I've just come back from a chain of vehicle and machine repair workshops. Their open solvent basins have to go. They want a heated cabinet parts washer on its own stand: parts are washed by hand in a closed chamber with warm water-based cleaner, and no skin touches the liquid. We expect to sell 3,000 a year.

What they need:
- Parts up to 550 x 300 x 180 mm and 15 kg. The loading opening is to be at least 300 mm high.
- It stands in a bay 900 mm wide and 800 mm deep, with anything that opens for daily use counted in. A shelf hangs at 1,900 mm. Floors are up to 10 mm out of level.
- Two people carry it in, so 60 kg dry at most.
- Staff work standing, with their arms entering between 1,000 and 1,250 mm.
- It opens and shuts with one hand, 60 N at most, and stays open when let go.
- At least 12 L of cleaner, but one filling must go into a 20 L can. From 20 to 45 °C within 20 minutes.
- At least 0.7 L/min of liquid on the part, then blowing dry with air alone.
- Neighbours stand on both sides, so filling, draining and cleaning out are done from the front.

What is there: 230 V, 50 Hz, earthed 16 A sockets (CEE 7). Shop air at 5 to 7 bar, on DN 7.2 couplings with G1/4 threads, with 200 L/min of free air to spare.

Safety: no spray while the chamber is open, no heating without enough liquid, and mains parts shut off from drips and fingers.

On our side, we're a mid-sized equipment builder with machining, tube, sheet, welding and finishing shops. Outside we have foundries, forges, toolmakers, moulders for plastic and rubber, extruders, spring makers and the usual catalogue houses.

The designer's answer:

**What the bay and the user fix**

The arms set the height. I put two glove ports at 1,136 mm and the top of the grate at about 930 mm, so the hands work below the elbows. Gloves 600 mm long then reach the whole grate, which measures 695 x 370 mm. I design the grate for 200 N, so that a 15 kg part may be set down a little hard.

The other cases are a hand lifting one side of the hood, air at 7 bar, and a tank that is drawn forward while full.

**Opening a wet chamber without dripping on the user**

The front and top of the chamber form one hood with a window and both ports. The simple choice is to hinge it at its top rear edge. Its lower front edge would then swing on a radius of 579 mm. Once level with the hinge, it would hang about 100 mm in front of the cabinet and drip on the user's shoes.

Instead, two rods a side carry the hood up 349 mm and back 92 mm, level within 1 degree at both ends and dipping forward by up to 5 degrees between them. Raised, it drips into the chamber, except from its rear edge, which then hangs over the cabinet's back. That edge needs a gutter, which isn't in the model yet. The raised drip lip stands 341 mm over the rim.

A 180 N gas spring pushes on a 68 mm crank on each front rod.
- Shut, the springs' lever is only 26 mm. They carry 2 x 180 x 26 / 310 = 30 N of a hood that I estimate at 61 N, and about 31 N stays on the seal.
- Open, the lever is 67 mm. The springs give 24 N m against the hood's 13 N m, so it stays up and takes about 50 N to pull down.

A 16 x 2 mm tube joins the cranks. With 5 N m across it, it twists 0.01 rad, so one side lags about 3 mm when the hood is lifted by one port. The raised rods keep 28 mm between their edges, and 27 mm to the cabinet's side flange, for fingers.

**Letting the air do the pumping**

Drying needs compressed air at the gun anyway, so its jet also draws the liquid. An electric pump would add a motor and a seal in dirty cleaner.

The suction is only about 0.2 bar, which decides where the tank goes. A drum on the floor would mean a lift of about 1 m, or half the suction. A tank directly under the chamber needs 355 mm at its lowest fill with the gun raised, or 0.035 bar.

The jet's bore is 1.5 mm. At 7 bar its choked flow is 0.0404 x 1.77e-6 x 8e5 / √293 = 0.0033 kg/s, or 167 L/min of free air. A valve on the gun shuts off the liquid for drying.

**A tank that comes out forwards**

The tank is 345 mm long and 358 mm wide inside. Fourteen litres stand 126 mm over its feet, under a rim at 152 mm. An overflow at 137 mm spills at 15.3 L, at the end away from the electrics.

The tank slides on two runners behind a front panel that tilts down. A sprung plunger stops it after 200 mm, so it can't be pulled off by accident.

A 2,000 W heater draws 8.7 A. It warms 14 L by 25 K in 14 x 4,186 x 25 / 2,000 = 733 s, losses apart. A float switch drops its contactor under 7.5 L, and a 70 °C cut-out sits in series.

**Keeping water, mains and hands apart**

A sensor sees the right front rod only while the hood is shut. When it loses the rod, a spring-closed valve cuts the gun's air, and with it the suction. Mains terminals sit in a steel box with welded corners, under a moulded cover behind the panel's controls, and under a seamless moulded cup on the tank. Foam gaskets of 3 mm, squeezed to 2 mm, seal the box and the cup.

**Materials and processes at 3,000 a year**

- The sheet of cabinet, hood, holder and covers is DC01 steel, mostly 0.8 to 2 mm, cut by laser, folded, welded and powder coated. Inside bend radii equal the sheet thickness, and flanges stop 0.2 mm short of corners. Folding dies already exist, and the many different sheets would each need a press tool.
- Two shapes can't be folded and are pressed: the sump, which falls 30 mm to its outlet, and the port rings, at 6,000 a year. The sump is butt welded flush, so the coat has no lap to bridge.
- The frames of stand and holder are bent and sawn S235 tube. Sleeves in the bolted joints keep the walls from crushing.
- Tank, grate and rods are 304. They are always wet or rubbed, and a coat would not last. Three ribs of 20 x 3 mm stiffen the grate. One rib alone under 200 N sees 200 x 670 / 4 / 200 = 168 MPa, below 304's proof stress of about 210 MPa.
- The two electrical covers are injection moulded in flame-retardant plastic, with 4 and 1.5 degrees of draft. The heater's cover needs a slide for its plug hole.
- The gun body is forged in 6061 with 7 degrees of draft and 1 mm of stock on the milled faces. Jet, nozzle and cap are turned brass.

**Bought parts**

Gas springs, gloves, toughened glass, glazing rubber, seal, feet, heater, thermostat, switches, valves, regulator, fan, lamp, glands and rail devices come from catalogues; the glass is cut to our outline before it is toughened. The holes follow their data sheets.

**Order of assembly**

1. Screw the feet into the two leg frames, bolt the brace between them and the holder on top.
2. Fit the air valve and the wired electrics box to the holder, then the drain pipe, the finished tank and the front panel. Lay their cable loops from above, while nothing covers them.
3. Bolt on the fitted cabinet, connect it from the right and from below, and close the rear.
4. Fit grate, gun and linkage. Lower the glazed hood into open slots in its carrier plates, let it settle on its seal, and tighten its four bolts through the gloves.
5. Close the sides and test spray, heat, earth and insulation.

**Check against the brief**

- Volume of 3,000: not shown. The processes above suit it, but their hours per washer must be worked out against the shops' capacity; cost is not worked out.
- Part size: met. The grate is 695 x 370 mm, and about 630 mm is free between the linkages, with about 200 mm of height under the tube that joins their cranks.
- 15 kg: met, with the grate worked at 200 N.
- Opening of 300 mm: met at 341 mm, but the gloves hang in it and must be pushed aside.
- No skin in the liquid: met while washing, missed at loading, when bare hands push the wet gloves aside. The hood needs rests that hold them up; none is drawn.
- Bay: met. It is 816 mm wide over the foot discs, and 711 mm deep with the panel open and the plug stowed.
- Shelf at 1,900 mm: met at about 1,712 mm with the hood raised.
- Floor out by 10 mm: met. The feet screw out 7 mm from their drawn place with the nut still full, and in by far more.
- 60 kg dry: met. The specified mass is 46 kg; my sum of the pieces, with wires and hoses, is nearer 53 kg, so it must be weighed.
- Arm height: met at 1,136 mm.
- 60 N: to be tested with the real hood mass. The sums give 31 N to lift and 50 N to pull down at the rods' eyes; the hand works at a port, ahead of them, and also lifts the rods.
- Stays open: met fully raised, at 24 N m against 13 N m; let go below about 135 mm of lift, it sinks shut and needs a damper (see the weak spots).
- Cleaner: met at 14 L; even the 15.3 L at the overflow goes into the can.
- Heating: met at about 12 minutes before losses; 20 minutes need only 1,220 W, which leaves 780 W for them.
- 0.7 L/min: to be tested. I estimate 0.8 to 0.9.
- Blowing dry: met, as the gun's valve shuts off the liquid and leaves the air on.
- Air: met at 167 of 200 L/min.
- Supply: met at 8.9 A. The inlet is G1/4 with a DN 7.2 nipple.
- Front access: met for filling, draining and cleaning out. About 1 L stays below the drain valve's bore and is tipped out once the tank is lifted off its runners. Repairs to the electrics need the right side cover, so the washer must be pulled out of its bay.
- Safety needs: missed. The circuit and enclosures are drawn to meet them, with drip and finger tests still to come, but the door cable can wear through where it bends (see the weak spots). Each function is tested on every machine.

Weak spots: the door cable and the air hose to the regulator bend more tightly than is usual for moving lines, because the bay under the chamber has no room for larger loops. The panel opens only for filling, draining, cleaning and reading the level, but the cable carries its mains and its earth, and a worn sheath or a broken core could give a shock. Before release, the tightest radius of both loops has to be worked out over the panel's whole travel. Then both lines must become types rated for constant flexing at that radius, or the loops must be given more room. The model doesn't have either change yet. Let go below about 135 mm of lift, the hood sinks onto its seal, with an estimated 2 J. It can catch fingers on the rim, so a damper for this last stretch must be chosen and added before release.

design.py (build123d, millimetres) builds the pieces and their assembly, and ends with product, the parts list, where each made piece names the folder of its shop programs. Part 1 of 7:

FILE: design.py
"""Heated cabinet parts washer on a stand, with a lifting hood, two gloves and a siphon gun."""
import math
from collections import namedtuple

from build123d import *


# Stock
SKIN = 1.0  # cabinet, door, covers, tank
HOOD_SKIN = 0.8
FRAME_SHEET = 1.5  # supports, cabinet front, tray, grate, tank ends
STAY_SHEET = 2.0  # door stays, tank runners
PLATE = 2.5  # lugs, sensor and pipe brackets
LINK_PLATE = 3  # the plates that carry the hood's pins, the cross tube's flanges
TUBE_WALL = 1.5
TUBE_R = 3  # outside corner of the square tubes
CORNER_GAP = 0.2  # a flange stops so far short of a corner
EDGE = 0.3  # chamfer on turned pieces
CLEAR = {3: 3.4, 4: 4.5, 5: 5.5, 6: 6.6, 8: 9, 10: 11, 12: 13.5}  # holes for screws
CLINCH_HOLE = {4: 5.4, 5: 6.4}
RIVET_HOLE = 9
G18, G14, G12 = 9.728, 13.157, 20.955  # pipe threads, ISO 228
PITCH = {G18: 0.907, G14: 1.337, G12: 1.814, 3: 0.5, 4: 0.7, 5: 0.8, 6: 1, 8: 1.25, 10: 1.5, 12: 1.75, 14: 1.5, 16: 1.5, 19: 1, 20: 1.5, 24: 2, 30: 1.5}
TAP_DRILL = {6: 5, G18: 8.8, G14: 11.8, G12: 19.1}
GLAND_HOLE, DOOR_GLAND_HOLE = 16.2, 20.2  # M16 x 1.5 and M20 x 1.5, EN 62444
BULKHEAD_THREAD, HEATER_THREAD = 14, 14  # M14 x 1.5
GROMMET, FAN_GROMMET = (14, 9), (8, 5)  # hole and bore
SNUG, LOOSE = 0.2, 0.5  # play of a hole round a fitting
GASKET_T, GASKET_SHUT = 3, 2  # closed-cell NBR foam under the lids of the mains enclosures, free and squeezed

# Cabinet. y = 0 at its front corners; heights named _H count from its underside.
WIDTH = 770
DEPTH = 438
FLOOR_Z = 903
CHAMBER_H = 452
RIM_H = 103
RIM_W = 30  # flange round the opening
LINTEL_W = 38  # the same along the roof
FACET = 23  # degrees
NOSE_W = 190
APRON = 18  # the floor rises under the nose, degrees
SLOPE = 45  # the side walls' front edge, degrees
SLOPE_Y = 26  # where it leaves the rim
SEAM_H, SEAM_Y = 25, 24  # the floor's upturned sides, on which the side walls are welded
HALF = WIDTH / 2
NOSE_Y = -(HALF - NOSE_W / 2) * math.tan(math.radians(FACET))
ROOF_Y = SLOPE_Y + (CHAMBER_H - RIM_H) / math.tan(math.radians(SLOPE))
SUMP_L, SUMP_W, SUMP_R, SUMP_FALL, SUMP_RIM, SUMP_FLAT, SUMP_BLEND = 640, 338, 30, 30, 12, 110, 20
SUMP_GAP = 0.05  # of the butt weld round its rim
SPOUT_D, SPOUT_L, SUMP_HOLE = 60, 8, 56
SCREEN_D, SCREEN_T, SCREEN_SLOT, SCREEN_PITCH = 100, 0.8, 1, 3
REST_D, REST_H, REST_R, REST_PLAY, REST_STUD = 20, 25, 2, 1, (6, 10)  # rubber buffers that stand in the grate's corners
GRATE_L, GRATE_W, GRATE_EDGE = 695, 370, 22
GRATE_H = REST_H + FRAME_SHEET
REST_SPAN = tuple(side - REST_D - 2 * (FRAME_SHEET + REST_PLAY) for side in (GRATE_L, GRATE_W))
RIB_L, RIB_T, RIB_H = GRATE_L - 2 * FRAME_SHEET - SNUG, 3, 20  # under the grate, between its rows of slots
GRATE_SLOT, GRATE_PITCH, GRATE_COUNT = (8, 64), (24, 80), (26, 4)
LUG_LEG, LUG_H = 50, 28
LUG_PLAY = 0.25  # to each face of a support, room for both coats; the supports stand free and spring 0.5 under 80 N to meet the lugs
LUG_TAB, LUG_LEAD, LUG_LEAN = (14, 42), 10, 20  # lead-in: from and to along the leg, length, degrees
LUG_IN = SKIN + FRAME_SHEET + LUG_PLAY
BEARER_X, BEARER_T, BEARER_H = REST_SPAN[0] / 2, 3, 25  # under the grate's rests
BEARER_L = DEPTH - 2 * (LUG_IN + PLATE)
KEEPER_L, KEEPER_H, KEEPER_W = 60, 11, 16
LEDGE_X = 364  # air, liquid and the hood sensor's lead pass the floor here
AIR_PORT_Y, LIQUID_PORT_Y, SENSOR_PORT_Y = 230, 280, 150
LAMP_Z, LAMP_GLAND_X = 1306, 185
FAN_X, FAN_Z = 265, 1275
VENT_D, VENT_RINGS = 5, ((8, 6), (16, 12), (24, 18), (32, 24))  # radius and number of holes
FAN_COVER = 92
BAFFLE, BAFFLE_PAD, BAFFLE_STUDS, BAFFLE_DRAIN = 100, 20, 82, (60, 3)  # side, thickness of its pad, studs apart, slot at its foot
HOOK_X, HOOK_Z, HOOK_W, HOOK_OUT, HOOK_H = 40, 1150, 30, 50, 24  # for the stowed cord
HOOK_WING, HOOK_DROOP, HOOK_STRAP = 15, 30, 14  # its wings and their angle; its strap from the wall

# Hood. Heights count from the floor.
HOOD_W = 737
HOOD_INSET = 14  # behind the cabinet's facets
SEAL_GAP, SEAL_W, SEAL_WALL, SEAL_PRESS = 6, 11, 1, 0.4  # a sponge bulb, 9 high when free; 0.012 N a mm, or 30 N in all, flatten it by a third
DRIP_IN, DRIP_DROP = 12.5, 6  # the seal's drip lip: in from the bulb's middle, and down past the rim
HOOD_LIP = 14  # return flange on the seal
TOP_SLOPE = 14  # degrees
CROWN_Y, HOOD_REAR_Y = 315, 355
HOOD_Z = FLOOR_Z + RIM_H + SEAL_GAP
HOOD_PROUD = 3  # over the cabinet's roof
HOOD_H = FLOOR_Z + CHAMBER_H + HOOD_PROUD - HOOD_Z
HOOD_POSTS = ((40, 1047), (174, 1220))  # (y, z); their plug welds show on the hood's sides
PORT_Z, PORT_RUN = 1136, 168  # run: along the facet from its outer corner
PORT_FLANGE, PORT_D, PORT_DEEP, PORT_R, PORT_PLAY = 170, 135, 22, 3, 0.6
PORT_RISE, PORT_LAND, PORT_BEVEL = 3, 3, 45  # the ring's raised face, the land round it, and the slope between them
WINDOW = ((241, 200), (241, 24), (76, -54))  # corners of the right half of its rubber, in plan
WINDOW_R, WINDOW_RUBBER, WINDOW_GRIP, WINDOW_PROUD, GLASS_T = 40, 20, 7, 3.5, 4
GLOVE_T, BAND_IN = 1.2, 9
GLOVE_ROWS = (  # way along the sleeve, its tilt down and swing outward, half width, half height, depth and turn of the folds
    (3, 0, 0, 63, 63, 0, 45), (11, 0, 0, 54, 56, 0.08, 52), (24, 0, 0, 45, 48, 0.15, 43), (46, 8, 10, 49, 52, 0.12, 56), (76, 28, 32, 44, 48, 0.1, 46),
    (116, 58, 56, 48, 46, 0.06, 40), (156, 76, 72, 50, 44, 0.05, 45), (196, 74, 76, 52, 42, 0.04, 45), (236, 44, 68, 53, 39, 0.03, 45), (276, 12, 44, 53, 36, 0, 45),
    (316, 0, 8, 53, 34, 0, 45), (356, 0, -28, 53, 33, 0, 45), (396, 0, -64, 53, 33, 0, 45), (441, 2, -98, 53, 32, 0, 45),
    (494, 8, -114, 55, 25, 0.04, 45), (539, 8, -114, 51, 16, 0.1, 45))
FINGERS, FINGER_D, FINGER_ROOT, GLOVE_THUMB = ((-34.5, 56), (-11.5, 64), (11.5, 60), (34.5, 46)), 21, 3, 66
GLOVE_L = GLOVE_ROWS[-1][0] + FINGERS[1][1] - FINGER_ROOT  # no point of the grate is more than 550 from a port

# Hood linkage: two rods a side lift the hood 350 and keep it level; places as (y, z)
FRONT_PIVOT, FRONT_EYE = (370, 1175), (60, 1070)
REAR_PIVOT, REAR_EYE = (345, 1275), (70, 1160)
HOOD_SWING = 67  # of the front rods
CRANK_L, CRANK_ANGLE, STRUT_FOOT, STRUT_FORCE = 68, 60, (385, 960), 180
ROD_X, ROD_W, ROD_T = 328, 20, 4  # the rods pass flange and lip with over 25 for fingers, ISO 13854
TORQUE_D, TORQUE_WALL, TORQUE_AT, TORQUE_SCREWS = 16, 2, 35, 36  # a tube from crank to crank makes both sides rise together
TORQUE_BOSS, TORQUE_EAR, TORQUE_SEAT = 26, 15, 2  # its flanges: across the middle and the ends; how deep the tube stands in them
TORQUE_SPAN = 2 * (ROD_X - ROD_T - LINK_PLATE)
TORQUE_L = TORQUE_SPAN + 2 * TORQUE_SEAT
PIN_D, PIN_BODY, PIN_PLAY, PIN_SPIGOT, PIN_GRIP, PIN_SEAT = 8, 14, 0.1, 2, 7.5, 8.1
PIVOT_CLIP, AXLE_CLIP, CLIP_PLAY = (7, 14, 0.9), (5, 11, 0.7), 0.05  # groove, outside, thickness: DIN 6799
BUSH_D, BUSH_L, BUSH_FLANGE, BUSH_T, BUSH_FLOAT, BUSH_PRESS = 10, 5.5, 15, 1, 0.2, 0.06
STOP_ARM, STOP_D, BUFFER_D, BUFFER_L = 60, 10, 16, 14
STOP_BEAD = (12, 2)  # diameter and length; the buffer snaps over it
PIVOT_BOX, PIVOT_BOX_AT = (80, 354, 20), (365, 1117)  # width, height and depth; its middle
PIVOT_WINDOWS, PIVOT_WINDOW_R = ((339, 980, 391, 1060), (339, 1075, 391, 1155), (361, 1195, 391, 1275)), 8  # from one corner to the other
POST_THREAD, POST_TAPPED, POST_DRILLED = 6, 14, 17
HOOD_PLATE_X, HOOD_PLATE_R, HOOD_SLOT = 345, 14, 9  # the slots let the hood settle on its seal, 1.5 each way, before its bolts are tightened
SENSOR_ARM, SENSOR_GAP, SENSOR_BRACKET, SENSOR_NUT = 135, 2, (70, 30, 30), (12, 17, 4)
SENSOR_IN = HALF - SKIN - ROD_X + ROD_T / 2

# Holder, covers and door
SKIRT_Z = 660
SUPPORT_FRONT, SUPPORT_SIDE = 63, 80  # legs of the corner angles
JAMB = 11  # return flange beside the door
BOLT_IN, BOLT_Z = 35, 889  # M8, from the cabinet's corners
BOLT_HOLE = 11  # takes up 1.5 each way between the two weldments
COVER_IN, COVER_SCREW_IN, COVER_SCREW_Z = 62, 70, (679, 882)
FRAME_TUBE, FRAME_IN = 25, 40.5  # the cross tubes' axes from front and rear
DOOR_W, DOOR_H, DOOR_D = 638, 240, 18
DOOR_AXIS, DOOR_SWING, AXLE_D, AXLE_HOLE, AXLE_HEAD, AXLE_HEAD_H = (11, 672), 90, 6, 6.2, 10, 2
STAY_PAD = (15, 50)  # welded to the door
STAY_R, STAY_W, STAY_HEAD = 68, 24, 8.5
STAY_TAIL = -math.degrees(math.asin((SKIN + JAMB + STAY_HEAD / 2 - DOOR_AXIS[0]) / STAY_R))  # lays the stop screw on the jamb at full swing
LATCH_Z, KNOB_D, KNOB_L = 880, 36, 41
LATCH_HOLE, LATCH_FLATS, LATCH_L, LATCH_SPINDLE, LATCH_SQUARE, LATCH_PLAY = 19, 16, 15, 10, 7, 0.1
GAUGE_AT, GAUGE_FLANGE, GAUGE_CASE, GAUGE_PCD, GAUGE_STEM = (262, 838), 61, 40, 51, 31
THERMOSTAT_AT, THERMOSTAT_FACE, THERMOSTAT_CUT, THERMOSTAT_DEEP = (172, 837), (92, 48), (71, 29), 58
GAUGE_RIM, THERMOSTAT_PROUD, DISPLAY, DISPLAY_Y = 1.5, 5, (38, 18, 1), -2
SWITCH_X, SWITCH_Z = (146, 198), 765  # heat, power
REGULATOR_AT, REGULATOR_NECK, REGULATOR_BODY, REGULATOR_PORT = (254, 767), 30, 40, 30
CONTROL_Z, CONTROL_COVER, CONTROL_WALL, CONTROL_R, CONTROL_DRAFT = 801, (88, 128, 90), 2, 12, 4  # over the live terminals behind the door
CONTROL_RIM, CONTROL_EAR, CONTROL_STUDS = 3, 20, 148
CONTROL_GLANDS = ((-18, -4, DOOR_GLAND_HOLE), (11, 5, GLAND_HOLE))  # place and hole, for the door cable and the probe's lead
CONTROL_PAD, CONTROL_POCKET, CONTROL_STEP = 13, 7, 1.2  # each ear steps over its stud's flange
SKIRT_H = FLOOR_Z - SKIRT_Z
AXLE_GRIP = HALF - SUPPORT_FRONT + FRAME_SHEET - DOOR_W / 2 + 0.2

# Stand
LEG_X, LEG_TUBE = 358, 40
RUNNER_Z, RUNNER_END = 138, 442
BOW_R, BOW_Y, LEG_RAKE = 120, -25, 24.5  # centre-line radius, its centre, degrees from upright
POST_Y = 414
RAIL_H, RAIL_IN = 20, 4  # the leg frame's top rail
LEG_TOP = SKIRT_Z + 2
LEG_BOLT_Y = (100, 338)  # M12
POST_SLEEVE, LEG_SLEEVE, SLEEVE_PLAY = (11, 16), (14, 18), 0.1  # bore and outside; welded in against crushing
WELD_CHAMFER = 1  # round each sleeve, so that its weld can be dressed flush
DRAIN_HOLE_Y, DRAIN_HOLE_D = 132, 8
BRACE_Z, BRACE_TUBE, BRACE_PLUG = 272, 30, 10
FOOT_Y, FOOT_D, FOOT_H = (-10, POST_Y), 100, 175
LOCK_NUT = (12, 18, 6)  # under the runner
FRAME_Z = LEG_TOP + RAIL_H + FRAME_TUBE / 2
DECK_Z = FRAME_Z + FRAME_TUBE / 2
JAMB_LUG, JAMB_LUG_H = FRAME_IN - FRAME_TUBE / 2 - SKIN, DECK_Z - SKIRT_Z  # the jamb's foot carries the door, and is welded to the front tube

# Tank. Its fittings are placed as (y from its middle, height over its feet).
TANK_X, TANK_Y = -126, 240
TANK_L, TANK_W, TANK_H, TANK_FOOT, TANK_LAND, TANK_LIP = 345, 360, 152, 12, 3, 14
TANK_Z = DECK_Z + STAY_SHEET
TANK_END = TANK_L / 2 + FRAME_SHEET
TANK_SOLE, TANK_TRAVEL = 15, 400
FILL, FILL_MARKS = 14, (8, 10, 12, 14)  # litres; the full tank has 25 of freeboard
OVERFLOW, OVERFLOW_Y, OVERFLOW_SILL = (60, 8), 90, 137  # a slot in the end away from the electrics, behind its grip; it runs from 15.3 litres
RUNNER_W, RUNNER_H, RUNNER_FRONT = 25, 12, 10
RUNNER_LIP, RUNNER_MOUTH = 10, 25  # a hem over the tank's foot; it begins so far in, and the foot is set down before it
CATCH_X, CATCH_TRAVEL = -20, 200  # a plunger in the front tube stops the drawn tank, with its centre of mass 27 inside the runners
WEDGE_L, WEDGE_H, WEDGE_FLAT, WEDGE_TIP = 60, 11, 15, 3  # under the tank: its front meets the plunger, and its slope pushes that down on the way in
LID_T, LID_EDGE, LID_DRIP, LID_PLAY, RETURN_D = 0.8, 10, 8, 2, 72
DRAIN_AT, PROBE_AT, HEATER_AT = (-150, 27), (-75, 56), (40, 36)
PICKUP_AT = (-120, OVERFLOW_SILL + 2)  # its bore lies wholly over the overflow's sill, so nothing runs out when it is unplugged
BOSS_L, BOSS_SPIGOT = 12, 4  # the spigot is so much narrower than the boss
DRAIN_BOSS, PROBE_BOSS, PICKUP_BOSS = 30, 22, 18
PICKUP_THREAD, PICKUP_DRILLED, DIP_PLAY = 8.5, 10, 0.1
DIP_D, DIP_WALL, DIP_REACH, DIP_R, DIP_DROP = 8, 1, 44, 20, 89
STRAINER_NECK = (12, 8)  # diameter and length
HEATER_SPAN, HEATER_REACH, HEATER_TUBE, HEATER_TAIL, HEATER_TAB, HEATER_GLAND_L = 90, 280, 8.5, 20, 12, 15
HEATER_COVER, HEATER_COVER_UP, HEATER_STUDS = (170, 60, 44), 12, 146  # its depth counts from the tank's wall
HEATER_WALL, HEATER_RIM, HEATER_COVER_R, HEATER_DRAFT = 2.5, 5, 10, 1.5
STUD_WASHER = (4.3, 9, 0.8)  # polyamide; it seals the stud's hole
LEVEL_AT = (-110, 32)  # the sight tube's elbow: x from the tank's middle, height
LEVEL_D, LEVEL_WALL, LEVEL_DEEP = 10, 1, 22  # the sight tube, and how deep it sits in its elbow
SCALE_W, SCALE_H, SCALE_D, SCALE_Z = 30, 88, 40, 104  # its guard
SCALE_SLOT, SCALE_TICK, SCALE_TICKS = (7, 72), 1.5, (20, 13, 13, 20)  # the window; a tick's width, and the length of each
TAB_W, TAB_H, TAB_L = 30, 34, 30
PULL, PULL_Z = (100, 28, 15), 126  # length, width and depth of the pull on its front
TANK_GRIP, TANK_GRIP_Z = (100, 18, 15), 148  # length, width and depth of the ledge on each end by which it is carried
FLOAT_AT = (152, 74)  # it drops the heater under 7.5 L
PIPE_D, PIPE_REACH, PIPE_R, PIPE_DROP, PIPE_GAP = 22, 80, 45, 80, 7  # the drain pipe ends under the skirt, over a bucket
PIPE_BRACKET, PIPE_BRACKET_IN, PIPE_BRACKET_DOWN = (42, 44), 6, 4  # height and foot; from the pipe's mouth; its middle under the pipe's
PIPE_SCREWS, PIPE_SCREW_H = (14, 35), 12  # from the bracket's corner; over the holder

# Service tray and electrics box
TRAY_X, TRAY_W, TRAY_EDGE, TRAY_WALL, TRAY_WALL_L = 150, 160, 20, 46, 66
VALVE_Y, VALVE_Z = 125, 730
BOX_X, BOX_Y, BOX_L, BOX_H, BOX_D, BOX_LIP, BOX_FLANGE = 215, 305, 180, 150, 88, 16, 8
BOX_Z = DECK_Z + FRAME_SHEET + BOX_H / 2
BOX_GLANDS, BOX_GLAND_OUT, BOX_SCREWS, LID_SCREWS = (-48, -16, 16, 48), 30, 120, (80, 132)
BOX_FRONT_OUT = (21, 63)  # the two rows of glands in its front wall, from its back
LID_SPACER = (4.3, 8, GASKET_SHUT)  # in the gasket, round each screw
DIN_L, DIN_W, DIN_H, DIN_T, DIN_SCREWS, DIN_CLAW = 140, 35, 7.5, 1, 126, 5.5  # rail 35 x 7.5, EN 60715; how far a device reaches over it
REAR_GROMMET_X = BOX_X + BOX_GLAND_OUT

# Gun. x runs along the barrel, z up from its axis.
GUN_BACK, GUN_NOSE, GUN_TOP, GUN_CHIN, GRIP_END = -48, 56, 13, -20, -112  # faces
GUN_BOSS, BARREL_D, GUIDE_D, CHIN_D, PLUG_BOSS, LUG_D, LUG_W = 22, 16, 12, 18, 11, 9, 18
HEAD_X, VALVE_BOSS_X, GUIDE_X, HEEL_Z, BOSS_TAPER = 27, -20, -6, -98, 9  # where the bosses end
FORGE_DRAFT, FORGE_STOCK, FORGE_R = 7, 1, 1.5
GRIP_ROWS = ((0, -30, 15, 6), (-20, -30, 14, 7.5), (-42, -31, 14, 9), (-66, -35, 16.5, 10), (-90, -38.5, 17, 10), (GRIP_END, -40.5, 18, 9.5))  # z, middle, half length, half width
POPPET_Z, SEAT_X, SEAT_D, CHAMBER_D, STEM_D, STEM_X, STEM_PLAY = -26, -28, 6, 11, 5, -21.5, 0.05
GRIP_WAY_X, GRIP_WAY_D, GRIP_THREAD, GRIP_DRILLED = -35, 7.5, 10, 13
AIR_WAY_D, CROSS_X, CROSS_D, CROSS_PLUG, BARREL_PLUG = 5, -24.4, 4.2, 5, 8
BARREL_WAY_D, BARREL_WAY_L, BARREL_TAPPED = 6.8, 50, 11  # the air way is wider from the plug to the middle of the barrel
JET_X, JET_L, JET_D, JET_WAY, JET_BORE, JET_LAND, MIXER_D, LIQUID_X = 32, 20, 4.5, 2.5, 1.5, 5, 13, 40
MIXING_CONE, THROAT_D, LANCE_D, LANCE_L, LANCE_BORE = (10, 60), 7, 12, 36, 8  # the cone's mouth and angle
JET_THREAD, NOZZLE_THREAD, CAP_THREAD, GUN_PITCH, GUN_THREAD_L, GUN_TAPPED, JET_THREAD_L = 6, 14, 12, 1, 8, 8.5, 7
JET_HEX, NOZZLE_HEX, CAP_HEX = (8, 5), (19, 10), (17, 6)  # flats, height
RELIEF_W, RELIEF_DEEP = 2, 0.7  # at the end of a thread
RING = {10: (10.2, 14, 1), 12: (12.2, 16, 1.5), 14: (14.2, 18, 1.5)}  # sealing rings, DIN 7603
CAP_POCKET, POPPET_HEAD, STEM_GROOVE, SEAT_GROOVE, SEAT_COLLAR = (8.5, 6), (9, 4), (3.4, 1.4), (4.7, 1.9), (5.8, 0.7)  # diameter, length
SEAT_O_RING, STEM_O_RING = (4.5, 2), (3.2, 1)  # bore, cord
SEAT_RING, STEM_RING_X = 1.6, -14  # the seat ring's thickness when shut; the stem ring's place
TRIGGER_PIVOT, TRIGGER_PIN, TRIGGER_X, TRIGGER_END, TRIGGER_SWING = (-10, -8), 3, -2.5, -80, 8.5
TRIGGER_PIN_L, TRIGGER_PLAY, TRIGGER_EAR, TRIGGER_CHEEK = 22, 0.3, 5, 8
GUN_AT, GUN_LIFT, GUN_AIM, POPPET_LIFT = (55, 245), 200, 60, 3  # it lies on the grate, behind the gloves
SPRING_D, SPRING_WIRE, SPRING_FREE, SPRING_COILS = 8, 0.8, 20, 6
CAP_X, NOZZLE_X = GUN_BACK - RING[CAP_THREAD][2], GUN_NOSE + RING[NOZZLE_THREAD][2]
SPRING_X = CAP_X + GUN_THREAD_L - CAP_POCKET[1]
SPRING_L = SEAT_X - POPPET_HEAD[1] - SPRING_X

UP = (Align.CENTER, Align.CENTER, Align.MIN)
DOWN = (Align.CENTER, Align.CENTER, Align.MAX)
X, Y, Z = Vector(1, 0, 0), Vector(0, 1, 0), Vector(0, 0, 1)
SIDES = (-1, 1)

# Bought fittings and earth studs
AIR_TUBE, GAUGE_TUBE, LIQUID_HOSE, INLET_L, BULKHEAD_L, AIR_BULKHEAD_L, PUSH_IN_L = 6, 4, 9, 32, 11, 16, 19
AIR_ELBOW, GAUGE_ELBOW = (G14, AIR_TUBE, 16, 12.8, 14.5, 21), (G18, GAUGE_TUBE, 13, 10.5, 13, 18.5)  # thread, tube, flats, body, axis, reach
GAUGE_FITTING, GAUGE_SWIVEL, INLET_SWIVEL = (17, 18.5), 30, 30  # axis and reach of the elbow on the gauge; how far it and the regulator's inlet elbow are turned aside
LEVEL_ELBOW = (G14, LEVEL_D, 17, 17, 16, 26)
LEVEL_OUT, LEVEL_FOOT = BOSS_L + LEVEL_ELBOW[4], LEVEL_AT[1] + LEVEL_ELBOW[5] - LEVEL_DEEP  # the sight tube: its axis from the wall, and its lower end
RailDevice = namedtuple("RailDevice", "width height shoulder nose depth poles")
BREAKER, CONTACTOR, SUPPLY = RailDevice(17.8, 85, 44, 45, 68, 1), RailDevice(17.8, 85, 44, 45, 60, 3), RailDevice(35, 90, 36, 45, 49, 4)
TERMINAL, END_STOP = RailDevice(5.2, 72, 30, 24, 30, 0), RailDevice(6, 45, 20, 20, 28, 0)
TERMINAL_ROWS, TERMINAL_ENTRY = (27, 15, -15, -27), (4, 8)  # its four push-in clamps, in its face; their diameter and depth
CLAMP_MOUTH, CLAMP_UP, TOGGLE = (3.4, 4, 7), 0.55, (12, 5, 8)  # width, depth and height; its place as a share of the shoulder
THERMOSTAT_POLES = (-25, -15, -5, 5, 15, 25)  # probe, probe, neutral, live, relay in, relay out
STUD_FLANGE, LUG_T = 1, 0.8
CUT_OUT_STUDS, CUT_OUT_EAR, CUT_OUT_H, CUT_OUT_TABS = 24, 0.6, 11, 12
PUSH_TAB = (0.8, 6.3, 9)  # flat tab 6.3 x 0.8, EN 61210
HEATER_SEAL, FLOAT_SEAL, SQUEEZED = (14, 24, 2.5), (16, 24, 2), 0.8  # flat rubber, and the share of its thickness that is left
THERMOSTAT_KEYS = (0, DISPLAY_Y, 56, 14)  # middle and pitches
WASHER = {4: (4.3, 12, 1), 6: (6.4, 12, 1.6), 8: (8.4, 16, 1.6), 10: (10.5, 20, 2), 12: (13, 24, 2.5)}  # bore, outside, thickness
HOOD_WASHER = (6.4, 17, 3)  # DIN 7349, thick enough to bridge a slot
WELD_NUT, WELD_NUT_HOLE = {8: (14, 6.5, 0.9), 12: (19, 10, 1.4)}, {8: 10.5, 12: 14.8}  # DIN 929: flats, whole height and that of the pilot; the pilot's hole
NUT = {3: (3, 5.5, 2.4), 4: (4, 7, 3.2), 14: (14, 21, 7), 16: (16, 22, 6), 19: (19, 22, 4), 20: (20, 24, 5)}  # thread, flats, height
DOOR_EARTH, TANK_EARTH, BOX_EARTH, FLOOR_EARTH, WALL_EARTH, HOOD_EARTH = (160, 800), (88, 62), (70, -52), (360, 365), (420, 1195), (REAR_EYE[0], 1245)  # studs
HOLDER_EARTH, BOX_TOP_EARTH, BOX_FRONT_EARTH = 176, (35, 65), -42
DOOR_CABLE_EARTH, HEATER_CABLE_EARTH = (-70, -36), (-70, 32)  # in the box
FAN_CLIP_Z, LAMP_CLIP_Z, TIE_IN = (950, 1150), (950, 1200), 45  # cable clips on the back wall; ties from the ends of the rod
PLUG_L, PLUG_AT = 122, (2, 474, 975)  # the stowed plug
CAM_SEAT, CAM_BACK = LATCH_L + LATCH_PLAY, DOOR_D + FRAME_SHEET + 2.5
CAM_RAMP = 0.8  # leads the cam behind the keeper

# Wiring
LEAD_D, HEATER_CABLE, DOOR_CABLE, BOND_D = 5, 7.2, 10.2, 4.2  # 24 V and sensor leads, 3 x 1.5, 7 x 1.5, earth wire of 4 mm2
DOOR_BUNDLE, JACKET_IN = 16, 1.5  # the door cable and the probe's lead in their braid; how far a jacket stands out of its gland
CORD_L, CORD_RISE, COIL_R, COIL_TURNS, COIL_PITCH = 2000, 570, 107, 2, 10  # the mains cord outside its gland; as far as the hook; its coil there
CORE_RING, BOND_RING = (12, 4, 2.3), (14, 5.4, 3.6)  # ring terminals M4 for 1.5 and 4 mm2, DIN 46234: reach, barrel and bore
TIE_SLOT, TIE_BRIDGE = (6, 3), 10  # for ties 4.8 wide; from slot to slot
LANE_X, LANE_Y, LANES = 162, 166, 4  # the loops to the tank lie side by side on the tray: heater, probe, float, liquid
DOOR_LANE, PROBE_TURN = (206, 185), (190, 78)  # ties at the foot of the door cable's loop, and where the probe's lead turns back from it
TRAY_STEP = 14  # between the tray's raised edge and the lowered one beside the loops
TIE_POST, POST_TIE = (14, 20, 52), 45  # width, foot and height; its notches
LEAD_POST, HOSE_POST = (236, 105), (295, 134)  # on the tray
HOSE_ARM, HOSE_ARM_Y, HOSE_ARM_TIES = (20, 12), 62, (-78, -22)  # under the right floor bearer: width, and overhang at each end; its ties from the bearer
LINE_ARM, LINE_ARM_Y = (20, 108, 18), 82  # on the tank: width, reach and foot; from the tank's middle
ARM_TIES, ARM_PITCH = 63, 16  # its first tie from the tank's wall: probe, float, liquid
SENSOR_CLIP = (205, 990)  # on the right side wall

# Units as sold
ROCKER_L = 32  # rim length, in front of the panel
ROCKER_W = 25  # rim width
ROCKER_RIM = 2.2  # rim thickness
ROCKER_CUT_L = 30.2  # cut-out length
ROCKER_CUT_W = 22.2  # cut-out width
ROCKER_PANEL_MIN = 0.8  # thinnest panel
ROCKER_PANEL_MAX = 3  # thickest panel
ROCKER_DEPTH = 17  # body depth behind the panel's front, without the tabs
ROCKER_TILT = 8  # tilt of the rocker to either side
ROCKER_TABS = [[0, -5.5], [0, 5.5], [10, -5.5], [10, 5.5]]  # tabs' places, x and y

AIR_VALVE_DEEP = 10  # thread depth
AIR_VALVE_BODY = 54.5  # length of the metal body
AIR_VALVE_TALL = 35  # the body, from port face to port face
AIR_VALVE_W = 22  # thickness
AIR_VALVE_PORTS = ((G14, -9.75, -1), (G18, 9.75, -1), (G14, 0, 1))  # supply, exhaust and outlet: thread, x and side
AIR_VALVE_PILOT = 14  # length of the pilot block by the coil
AIR_VALVE_COVER = 5  # length of the block at the other end
AIR_VALVE_COIL = 29  # coil, length and height
AIR_VALVE_PLUG, AIR_VALVE_GLAND = (28, 26, 20), 22  # connector form B, EN 175301-803; reach of its gland
AIR_VALVE_PLUG_AT = ((AIR_VALVE_BODY + AIR_VALVE_COIL) / 2 + AIR_VALVE_PILOT, AIR_VALVE_TALL / 2 - 1, AIR_VALVE_W / 2)
AIR_VALVE_HOLE = 4.3  # mounting hole
AIR_VALVE_HX = 22.75  # mounting holes, each side of the middle
AIR_VALVE_HY = 13  # mounting holes, from the spool's axis towards the outlet

BallValve = namedtuple("BallValve", "thread bore ball length female male flats height reach")
DRAIN_VALVE = BallValve(thread=G12, bore=10, ball=17, length=48, female=11, male=10.5, flats=25, height=30, reach=26)
FLUID_VALVE = BallValve(thread=G18, bore=6, ball=11, length=39, female=7.5, male=7, flats=17, height=25, reach=22)
VALVE_STEM, VALVE_NECK, VALVE_HANDLE = 5, 10, 10  # two diameters, and the handle's height
ELBOW_BODY, ELBOW_AXIS, ELBOW_REACH, ELBOW_SPIGOT, ELBOW_GAP = 22, 13, 34, 14, 1  # on the drain
DRAIN_BUSH, DRAIN_LIP, DRAIN_BOND = (3, 12), (0.4, 3), 0.03  # flange and length in the pipe; squeeze and length of its lip; glue line
PIPE_ARM = TRAY_X - (TANK_X + TANK_END + BOSS_L + DRAIN_VALVE.length - DRAIN_VALVE.male + ELBOW_GAP + ELBOW_AXIS)

FAN_S = 80  # side of the square frame
FAN_T = 25  # depth of the frame
FAN_P = 71.5  # pitch of the four screw holes
FAN_HOLE = 4.3  # screw hole
FAN_FL = 4  # thickness of each of the two flanges
FAN_BORE = 76.4  # air duct's inner diameter
FAN_HUB = 35  # rotor hub's diameter
FAN_BLADES = 7  # blades
FAN_ARMS = 4  # struts that hold the motor
FAN_ARM = 3  # depth of the struts
FAN_WIRE = 1.4  # lead's outer diameter

LAMP_L = 280  # length
LAMP_D = 40  # tube diameter
LAMP_AXIS = 32.0  # tube's axis over the feet
LAMP_HX = 160  # clamps apart
LAMP_SCREWS = 40  # holes apart in a clamp's foot, along the tube
LAMP_CLAMP = 20  # width of a clamp
LAMP_ARM, LAMP_LIP = 3, 10  # a clamp's arms: thickness, reach past the tube's axis
LAMP_HOLE = 5.5  # screw hole
LAMP_FOOT = 2  # thickness of a clamp's foot

# Cable glands: entry thread and its length; flats of body and dome nut; height over the panel, tightened; top of the body's hexagon;
# neck in the dome nut; outside of the seal; thickest cable; flats and thickness of the locknut
Gland = namedtuple("Gland", "thread length flats height shoulder neck seal cable nut_flats nut")
M16_GLAND = Gland(thread=16, length=8, flats=19, height=23, shoulder=5.5, neck=16.1, seal=13.2, cable=10, nut_flats=22, nut=5)
M20_GLAND = Gland(thread=20, length=9, flats=24, height=27, shoulder=6.5, neck=20.1, seal=16.8, cable=13, nut_flats=26, nut=6)
GLAND_RING = 1  # sealing ring under the hexagon, squeezed
GLAND_PANEL = 2  # panel between sealing ring and locknut, as drawn

CATCH_THREAD, CATCH_PIN, CATCH_STROKE = 12, 8, 8  # index plunger, sprung out
CATCH_HEX, CATCH_KNOB = (14, 6), (21, 16)  # flats or diameter, and height

TUBE_PLUG_HEAD = 5  # thickness of the end that shows
TUBE_PLUG_DEEP = 13  # depth in the tube
TUBE_PLUG_SKIN = 1.6  # wall of the sleeve
TUBE_PLUG_RIBS = (4, 2.8, 0.9, 1.2)  # number, pitch, width, height
TUBE_PLUG_PRESS = 0.04  # of the ribs on the tube's wall

BARB_L = 7  # thread length
BARB_HEX = 14  # hexagon across flats
BARB_HEX_H = 5  # hexagon height
BARB_HOSE = 6  # hose bore
BARB_BARB = 7  # diameter over the barbs
BARB_BARB_L = 20  # length of the tail above the hexagon
BARB_N = 4  # barbs
BARB_BORE = 4  # waterway
EAR_CLIP = (0.6, 6, 3)  # band's thickness and width, height of the ear

HOOD_SENSOR_D = 12  # thread
HOOD_SENSOR_L = 60  # length in all
HOOD_SENSOR_LT = 42  # threaded length
HOOD_SENSOR_AT = 8  # front nut's back face, from the sensing face

SENSOR_PLUG_D, SENSOR_PLUG_L = 12, 8  # thread of a sensor's plug, M12 x 1, IEC 61076-2-101
SOCKET_D, SOCKET_L = 14.5, 40  # the socket moulded onto its lead

PROBE_D, PROBE_L = 6, 100  # sheath, from the shoulder
PROBE_THREAD = 12  # length
PROBE_HEX = (19, 7)  # flats, height
PROBE_HEAD = (16, 24)  # diameter, and height over the shoulder with the plug

FLOAT_THREAD, FLOAT_THREAD_L = 16, 16
FLOAT_HEX = (24, 5)  # flats, height
FLOAT_D, FLOAT_L = 17, 72  # from the seat
FLOAT_ARM = (8, 5)  # the arm that holds the reed contact: width, height
FLOAT_PIVOT, FLOAT_PIN, FLOAT_SWING = (0, -2, 18), 2.4, 20
FLOAT_TAIL = 26  # from the seat to the end of the plug

POWER_THREAD, POWER_THREAD_L = 20, 10  # panel plug of the heater's connector
POWER_FLANGE = (28, 4)
POWER_COUPLING, POWER_CUP, POWER_H = 24, 19, 16  # coupling thread, bore, height over the panel
POWER_PINS, POWER_PIN = ((-4, -4), (-4, 4), (5, 0)), 2.5  # live, neutral, earth
POWER_RING = (30, 6, 22)  # the socket's coupling ring: diameter, from, to
POWER_BODY, POWER_AXIS, POWER_REACH = 22, 36, 50  # its angled body

COUPLING_HEX, COUPLING_NOSE = (14, 4), (8, 14)  # quick coupling DN 5: the nipple's flats and height, diameter and length
COUPLING_D, COUPLING_L = 17, 32  # the socket, from the nipple's seat to its hose tail

STRUT_L, STRUT_STROKE = 225, 80  # gas spring 6/15: extended, between the balls' middles
STRUT_ROD, STRUT_TUBE, STRUT_BODY = 6, 15, 110  # two diameters, and the tube's length
STRUT_BALL, STRUT_RISE = 8, 9  # ball, and its middle over the seat
STRUT_HEAD, STRUT_SHANK, STRUT_END = 13, 8, 16  # socket: two diameters, and from the ball's middle to the shank's end
STRUT_STUD, STRUT_HEX = (6, 12), (8, 3)  # thread and length; flats and height

CLIP_D, CLIP_W, CLIP_T, CLIP_ARM = 5, 10, 1.2, 10.5  # P-clip: cable, band, and from the screw to the cable

THUMB_D = 6  # thread diameter, major
THUMB_PITCH = 1  # thread pitch, coarse
THUMB_L = 20  # length under the head or collar
THUMB_HEAD = 24  # head diameter
THUMB_K = 5  # height of the knurled disc
THUMB_H = 15  # height over the seat, with the collar
THUMB_COLLAR = 12
THUMB_N = 69  # grooves of the knurl

RIVET_D = 6  # thread
RIVET_BODY = 8.9  # body diameter
RIVET_HEAD = 13  # head diameter
RIVET_HT = 1.5  # head thickness
RIVET_L = 15.5  # whole length before setting
RIVET_TL = 6.5  # threaded length, at the far end
RIVET_NECK = 7.2  # bore of the thin-walled neck

MAINS_D = 39.5  # largest diameter
MAINS_NOSE = 36.8  # diameter of the part that enters the socket
MAINS_DEEP = 17.5  # how far it enters the socket's recess
MAINS_PIN = 4.8  # pin diameter
MAINS_PIN_L = 19  # pin length
MAINS_APART = 19  # pins, centre to centre
MAINS_EARTH_Y = 10  # hole for a French socket's earth pin, from the middle
MAINS_SLOT = 9  # width of the two channels for the socket's earth clips
MAINS_FLOOR = 15.2  # floor of those channels, from the middle
MAINS_BODY = 38  # length of the body behind its face
MAINS_GRIP = [22, 15]  # width and thickness at the cord's end
MAINS_SLEEVE = 24  # length of the bend relief
MAINS_RINGS = 5  # ribs of the bend relief
MAINS_CORD = 8.4  # cord diameter
MAINS_SHOWN = 60  # straight length of cord


# ---------------------------------------------------------------- features
def sin(degrees):
    return math.sin(math.radians(degrees))


def cos(degrees):
    return math.cos(math.radians(degrees))


def tan(degrees):
    return math.tan(math.radians(degrees))


def setback(t, angle=90):
    """From the outside corner of a bend to the end of its flats."""
    return 2 * t * tan(angle / 2)


def oblong(x0, y0, x1, y1):
    return [(x0, y0), (x1, y0), (x1, y1), (x0, y1)]


def plate(face, outline, t, radius=0, mode=Mode.ADD):
    """A flat of thickness t on a plane, with rounded corners if a radius is given."""
    with BuildSketch(face) as flat:
        with BuildLine():
            Polyline(*outline, close=True)
        make_face()
        if radius:
            fillet(flat.vertices(), radius)
    extrude(flat.sketch, amount=t, dir=face.z_dir, mode=mode)


def fold(face, a, b, t, angle=90):
    """A bend on the edge a to b of a flat; it runs on to the left, and up for a positive angle. Gives the plane of the next flat."""
    start, end = face.from_local_coords(a), face.from_local_coords(b)
    along = (end - start).normalized()
    hinge = Axis(start + face.z_dir * (2 * t if angle > 0 else -t), along if angle > 0 else -along)
    with BuildSketch(Plane(start, along, along.cross(face.z_dir))) as edge:
        Rectangle((end - start).length, t, align=Align.MIN)
    revolve(edge.sketch, hinge, abs(angle))
    turn = Axis((0, 0, 0), hinge.direction)
    return Plane(hinge.position + (start - hinge.position).rotate(turn, abs(angle)), along, face.z_dir.rotate(turn, abs(angle)))


def flange(face, a, b, t, depth, mitres=(0, 0), angle=90):
    """A square flange, depth high outside, its ends cut back by the mitre angles. Gives its plane."""
    side, length, flat = fold(face, a, b, t, angle), math.dist(a, b), depth - 2 * t
    plate(side, [(0, 0), (length, 0), (length - flat * tan(mitres[1]), flat), (flat * tan(mitres[0]), flat)], t)
    return side


def facet_lip(face, a, b, t, depth, corner):
    """A flange on a facet: mitred at the nose, and widened at the outer end through the points (x, y) of corner, so that it meets the side's flange."""
    lip, length, flat = fold(face, a, b, t), math.dist(a, b), depth - 2 * t
    tip = [tuple(lip.to_local_coords(Vector(x, y, lip.origin.Z)))[:2] for x, y in corner]
    nose, outer, way = (0, length, 1) if tip[0][0] > length / 2 else (length, 0, -1)
    plate(lip, [(nose, 0), (outer, 0), *tip, (tip[-1][0] - way * (tip[-1][1] - flat), flat), (nose + way * flat * tan(FACET / 2), flat)], t)


def pan(length, width, depth, t):
    """A tray on z = 0 with four sides folded up. Gives the planes of the sides at -y, +x, +y and -x."""
    x, y, g = length / 2 - 2 * t, width / 2 - 2 * t, CORNER_GAP
    plate(Plane.XY, oblong(-x, -y, x, y), t)
    edges = (((x - g, -y), (g - x, -y)), ((x, y - g), (x, g - y)), ((g - x, y), (x - g, y)), ((-x, g - y), (-x, y - g)))
    return [flange(Plane.XY, a, b, t, depth) for a, b in edges]


def at(point, z_dir=Z, x_dir=None):
    """A place: its origin, and where its own z and x point."""
    return Plane(point, x_dir or (Y if abs(Vector(z_dir).X) > 0.9 else X), z_dir).location


def facing(point, out):
    """A place on an upright wall, with z out of it and y up."""
    return at(point, out, Z.cross(out))


def behind(place, depth):
    """The place on the far side of a wall, facing the other way."""
    return place * Location((0, 0, -depth), (180, 0, 0))


def holes(points, d, along=Z, length=12):
    """Holes through a wall, each centred on its point."""
    with Locations(*[at(p, along) for p in points]):
        Cylinder(d / 2, length, mode=Mode.SUBTRACT)


def drill(point, along, d, depth, tip=True):
    """A blind hole from a point, ending in the drill's cone or flat."""
    with Locations(at(point, along)):
        Cylinder(d / 2, depth, align=UP, mode=Mode.SUBTRACT)
        if tip:
            with Locations((0, 0, depth)):
                Cone(d / 2, 0, d / 2 / tan(59), align=UP, mode=Mode.SUBTRACT)


def tie_slots(face, points, t):
    """Slots for cable ties through a flat; their long way is the flat's y."""
    with BuildSketch(face) as slots, Locations(*points):
        SlotOverall(*TIE_SLOT, rotation=90)
    extrude(slots.sketch, amount=t, both=True, mode=Mode.SUBTRACT)


def sleeve_seats(points, d, along, across, walls=SIDES):
    """Holes through the walls of a tube for sleeves of diameter d, countersunk for the welds."""
    r = (d + SLEEVE_PLAY) / 2
    with Locations(*[at(Vector(p) + along * s * across / 2, along * -s) for p in points for s in walls]):
        Cylinder(r, 2 * TUBE_WALL, align=UP, mode=Mode.SUBTRACT)
        Cone(r + WELD_CHAMFER, r, WELD_CHAMFER, align=UP, mode=Mode.SUBTRACT)


def turned(profile, mode=Mode.ADD):
    """A profile of (r, z) revolved about z."""
    with BuildSketch(Plane.XZ) as half:
        with BuildLine():
            Polyline(*profile, close=True)
        make_face()
    revolve(half.sketch, Axis.Z, mode=mode)


def rounded_profile(corners):
    """A half section for revolving about z, from corners (r, z, radius)."""
    with BuildSketch(Plane.XZ) as half:
        with BuildLine():
            Polyline(*[corner[:2] for corner in corners], close=True)
        make_face()
        for r, z, radius in corners:
            if radius:
                fillet(half.vertices().sort_by_distance((r, z))[0], radius)
    return half.sketch


def hexagon(flats, z, height):
    """A hexagon with turned-off corners."""
    r, corner = flats / 2, flats / 2 / cos(30) + 0.01
    edge = min(0.8 * (corner - r), height / 3)
    with BuildPart(mode=Mode.PRIVATE) as head:
        with BuildSketch(Plane.XY.offset(z)):
            RegularPolygon(r, 6, major_radius=False)
        extrude(amount=height)
        turned([(0, z), (r - 0.05, z), (corner, z + edge), (corner, z + height - edge), (r - 0.05, z + height), (0, z + height)], Mode.INTERSECT)
    add(head.part)


def tube_section(face, w, h):
    with BuildSketch(face) as section:
        RectangleRounded(w, h, TUBE_R)
        RectangleRounded(w - 2 * TUBE_WALL, h - 2 * TUBE_WALL, TUBE_R - TUBE_WALL, mode=Mode.SUBTRACT)
    return section.sketch


def mirrored(piece, about=Plane.YZ):
    with BuildPart() as other:
        add(piece)
        mirror(about=about, mode=Mode.REPLACE)
    return other.part


def vent_holes(x, y):
    return [(x, y)] + [(x + r * cos(360 * k / n), y + r * sin(360 * k / n)) for r, n in VENT_RINGS for k in range(n)]


def corners(x, y, dx, dy):
    return [(x + i * dx / 2, y + j * dy / 2) for i in SIDES for j in SIDES]

def lamp_holes():
    return [(i * LAMP_HX + j * LAMP_SCREWS) / 2 for i in SIDES for j in SIDES]


def facet_y(x, inset=0):
    """y of the facet, set in from the cabinet's outside, at x."""
    return (abs(x) - HALF) * tan(FACET) + inset / cos(FACET)


def nose_x(inset=0):
    return NOSE_W / 2 - inset * tan(FACET / 2)


def hood_height(y):
    return HOOD_H - max(CROWN_Y - y, 0) * tan(TOP_SLOPE)


def on_front_rod(along, aside, turn):
    """(y, z) of a point beside the line of a front rod, turned about its pivot."""
    way = math.degrees(math.atan2(FRONT_EYE[1] - FRONT_PIVOT[1], FRONT_EYE[0] - FRONT_PIVOT[0])) + turn
    return FRONT_PIVOT[0] + along * cos(way) + aside * sin(way), FRONT_PIVOT[1] + along * sin(way) - aside * cos(way)


def stop_place():
    """The pin against which a front rod lies when the hood is up."""
    return on_front_rod(STOP_ARM, (ROD_W + BUFFER_D) / 2, -HOOD_SWING)


def crank_end():
    return on_front_rod(CRANK_L, 0, CRANK_ANGLE)


def wall_pins():
    return FRONT_PIVOT, REAR_PIVOT, stop_place(), STRUT_FOOT


# ---------------------------------------------------------------- stand
def make_leg_bow():
    """Runner and front leg in one bent tube. Origin: on the runner's axis, under the cabinet's front corner."""
    top = LEG_TOP - RUNNER_Z
    leave = (BOW_Y - BOW_R * cos(LEG_RAKE), BOW_R + BOW_R * sin(LEG_RAKE))
    beyond = (leave[0] + (top + LEG_TUBE - leave[1]) * tan(LEG_RAKE), top + LEG_TUBE)
    with BuildPart() as bow:
        with BuildLine(Plane.YZ) as path:
            Line((RUNNER_END, 0), (BOW_Y, 0))
            ThreePointArc((BOW_Y, 0), (BOW_Y - BOW_R, BOW_R), leave)
            Line(leave, beyond)
        sweep(tube_section(Plane.XZ.offset(-RUNNER_END), LEG_TUBE, LEG_TUBE), path.wire())
        split(bisect_by=Plane.XY.offset(top), keep=Keep.BOTTOM)
        holes([(0, y, 0) for y in FOOT_Y], WELD_NUT_HOLE[12], Z, LEG_TUBE + 2)
        sleeve_seats([(0, y, 0) for y in FOOT_Y], LEG_SLEEVE[1], Z, LEG_TUBE, walls=[-1])
        holes([(0, DRAIN_HOLE_Y, 0)], DRAIN_HOLE_D, X, LEG_TUBE + 2)
    return bow.part


def make_rear_post():
    foot = RUNNER_Z + LEG_TUBE / 2
    with BuildPart() as post:
        extrude(tube_section(Plane.XY, LEG_TUBE, LEG_TUBE), amount=LEG_TOP - foot)
        sleeve_seats([(0, 0, BRACE_Z - foot)], POST_SLEEVE[1], X, LEG_TUBE)
    return post.part


def make_leg_rail():
    with BuildPart() as rail:
        extrude(tube_section(Plane.XZ, LEG_TUBE, RAIL_H), amount=DEPTH / 2 - RAIL_IN, both=True)
        sleeve_seats([(0, y - DEPTH / 2, 0) for y in LEG_BOLT_Y], LEG_SLEEVE[1], Z, RAIL_H)
    return rail.part


def make_post_sleeve():
    return make_ring(*POST_SLEEVE, LEG_TUBE)


def make_rail_sleeve():
    return make_ring(*LEG_SLEEVE, RAIL_H)


def make_foot_sleeve():  # it takes the lock nut's load up to the runner's top wall
    return make_ring(*LEG_SLEEVE, LEG_TUBE - TUBE_WALL)


def make_leg_bush():  # tapped M12
    return make_ring(12, LEG_SLEEVE[1], FRAME_TUBE)


def make_brace():
    with BuildPart() as brace:
        extrude(tube_section(Plane.YZ, BRACE_TUBE, BRACE_TUBE), amount=LEG_X - LEG_TUBE / 2, both=True)
        holes([(0, 0, -BRACE_TUBE / 2)], VENT_D, Z, 6)  # vent
    return brace.part


def make_brace_end(tapped=True):  # welded into the brace's end, tapped M10
    side = BRACE_TUBE - 2 * TUBE_WALL - 0.2
    with BuildPart() as plug:
        with BuildSketch():
            RectangleRounded(side, side, 2)
            if tapped:
                Circle(10 / 2, mode=Mode.SUBTRACT)
        extrude(amount=BRACE_PLUG)
    return plug.part


# ---------------------------------------------------------------- holder, covers and door
def make_cross_tube(tank_nut=False):
    with BuildPart() as tube:
        extrude(tube_section(Plane.YZ, FRAME_TUBE, FRAME_TUBE), amount=HALF - SKIN - FRAME_SHEET, both=True)
        holes([(0, 0, -FRAME_TUBE / 2)], VENT_D, Z, 6)  # vent
        if tank_nut:
            holes([(TANK_X, 0, FRAME_TUBE / 2)], RIVET_HOLE, Z, 6)  # rivet nut M6
            sleeve_seats([(CATCH_X, 0, 0)], LEG_SLEEVE[1], Z, FRAME_TUBE)  # bush of the tank's catch
    return tube.part


def make_front_tube():
    return make_cross_tube(tank_nut=True)


def make_rear_tube():
    return make_cross_tube()


def make_side_tube():
    with BuildPart() as tube:
        extrude(tube_section(Plane.XZ, FRAME_TUBE, FRAME_TUBE), amount=DEPTH / 2 - FRAME_IN - FRAME_TUBE / 2, both=True)
        sleeve_seats([(0, y - DEPTH / 2, 0) for y in LEG_BOLT_Y], LEG_SLEEVE[1], Z, FRAME_TUBE)
    return tube.part


def make_support(front):
    """A corner angle with legs along -x and +y. Origin: its outside corner, at the bottom."""
    t, s = FRAME_SHEET, setback(FRAME_SHEET)
    leg = SUPPORT_FRONT - s if front else SUPPORT_SIDE
    face = Plane((0, 0, 0), Z, Y)
    bolt, screws = BOLT_Z - SKIRT_Z, [z - SKIRT_Z for z in COVER_SCREW_Z]
    with BuildPart() as support:
        plate(face, oblong(0, -leg, SKIRT_H, -s), t)
        flange(face, (0, -s), (SKIRT_H, -s), t, SUPPORT_SIDE)
        holes([(SKIN - BOLT_IN, 0, bolt)], BOLT_HOLE, Y)
        holes([(0, BOLT_IN - SKIN, bolt)], BOLT_HOLE, X)
        holes([(0, COVER_SCREW_IN - SKIN, z) for z in screws], CLINCH_HOLE[4], X)
        if front:
            jamb, lug = fold(face, (SKIRT_H, -leg), (0, -leg), t), SKIRT_H - JAMB_LUG_H
            plate(jamb, [(0, 0), (SKIRT_H, 0), (SKIRT_H, JAMB_LUG - s), (lug, JAMB_LUG - s), (lug - JAMB_LUG + JAMB, JAMB - s), (0, JAMB - s)], t)
            holes([(-SUPPORT_FRONT, DOOR_AXIS[0] - SKIN, DOOR_AXIS[1] - SKIRT_Z)], AXLE_HOLE, X)
        else:
            holes([(SKIN - COVER_SCREW_IN, 0, z) for z in screws], CLINCH_HOLE[4], Y)
    return support.part


def make_front_support_right():
    return make_support(front=True)


def make_front_support_left():
    return mirrored(make_front_support_right())


def make_rear_support_left():
    return make_support(front=False)


def make_rear_support_right():
    return mirrored(make_rear_support_left())


def make_cover(span, grommets=()):
    """A flat cover for a side of that span. Origin: the middle of its lower edge."""
    with BuildPart() as cover:
        plate(Plane.XY, oblong(COVER_IN - span / 2, 0, span / 2 - COVER_IN, SKIRT_H - 1), SKIN, radius=2)
        holes([(s * (span / 2 - COVER_SCREW_IN), z - SKIRT_Z) for s in SIDES for z in COVER_SCREW_Z], CLEAR[4])
        if grommets:
            holes(grommets, GROMMET[0])
    return cover.part


def make_side_cover():
    return make_cover(DEPTH)


def make_rear_cover():
    return make_cover(WIDTH, [(REAR_GROMMET_X, BOX_Z + z - SKIRT_Z) for z in BOX_GLANDS[1:]])


def gauge_screws():
    return [(GAUGE_PCD / 2 * cos(a), GAUGE_PCD / 2 * sin(a)) for a in (30, 150, 270)]


def make_door():
    """The front panel. Origin: the middle of its face; y points down and z into the machine."""
    def on_face(x, z):
        return x, SKIRT_Z + DOOR_H / 2 - z

    with BuildPart() as door:
        pan(DOOR_W, DOOR_H, DOOR_D, SKIN)
        with BuildSketch():
            with Locations(on_face(0, LATCH_Z)):  # two flats keep the latch from turning
                Circle((LATCH_HOLE + SNUG) / 2)
                Rectangle(LATCH_FLATS + SNUG, LATCH_HOLE + 1, mode=Mode.INTERSECT)
            with Locations(on_face(*THERMOSTAT_AT)):
                Rectangle(*THERMOSTAT_CUT)
            with Locations(*[on_face(x, SWITCH_Z) for x in SWITCH_X]):
                Rectangle(ROCKER_CUT_W, ROCKER_CUT_L)
        extrude(amount=SKIN, mode=Mode.SUBTRACT)
        holes([on_face(*GAUGE_AT)], GAUGE_CASE + 1)
        holes([on_face(GAUGE_AT[0] + x, GAUGE_AT[1] + z) for x, z in gauge_screws()], CLEAR[3])
        holes([on_face(*REGULATOR_AT)], REGULATOR_NECK + LOOSE)
        holes([(*on_face(s * DOOR_W / 2, DOOR_AXIS[1]), DOOR_AXIS[0] - SKIN) for s in SIDES], AXLE_HOLE, X)
    return door.part


def make_door_stay():
    """A quadrant welded inside the door's side; the screw in its tail stops the open door. Origin: the door's axis."""
    with BuildPart() as stay:
        with BuildSketch() as flat:
            Circle(STAY_R + STAY_W / 2)
            Circle(STAY_R - STAY_W / 2, mode=Mode.SUBTRACT)
            with Locations((0, SKIRT_Z - DOOR_AXIS[1])):
                Rectangle(2 * STAY_R, 2 * STAY_R, align=Align.MIN, mode=Mode.INTERSECT)
            with Locations((0, STAY_R)):
                Rectangle(*STAY_PAD)
            fillet(flat.vertices(), 2 * STAY_SHEET)
        extrude(amount=STAY_SHEET)
        holes([(STAY_R * cos(STAY_TAIL), STAY_R * sin(STAY_TAIL))], CLEAR[5])
    return stay.part


def control_form(less):
    """The control cover's cup, set in from its outside."""
    width, height, depth = CONTROL_COVER
    with BuildPart() as form:
        with BuildSketch():
            RectangleRounded(width - 2 * less, height - 2 * less, CONTROL_R - less)
        extrude(amount=depth - less, taper=CONTROL_DRAFT)
        fillet(form.edges().group_by(Axis.Z)[-1], 2 * CONTROL_WALL - less)
    return form.part
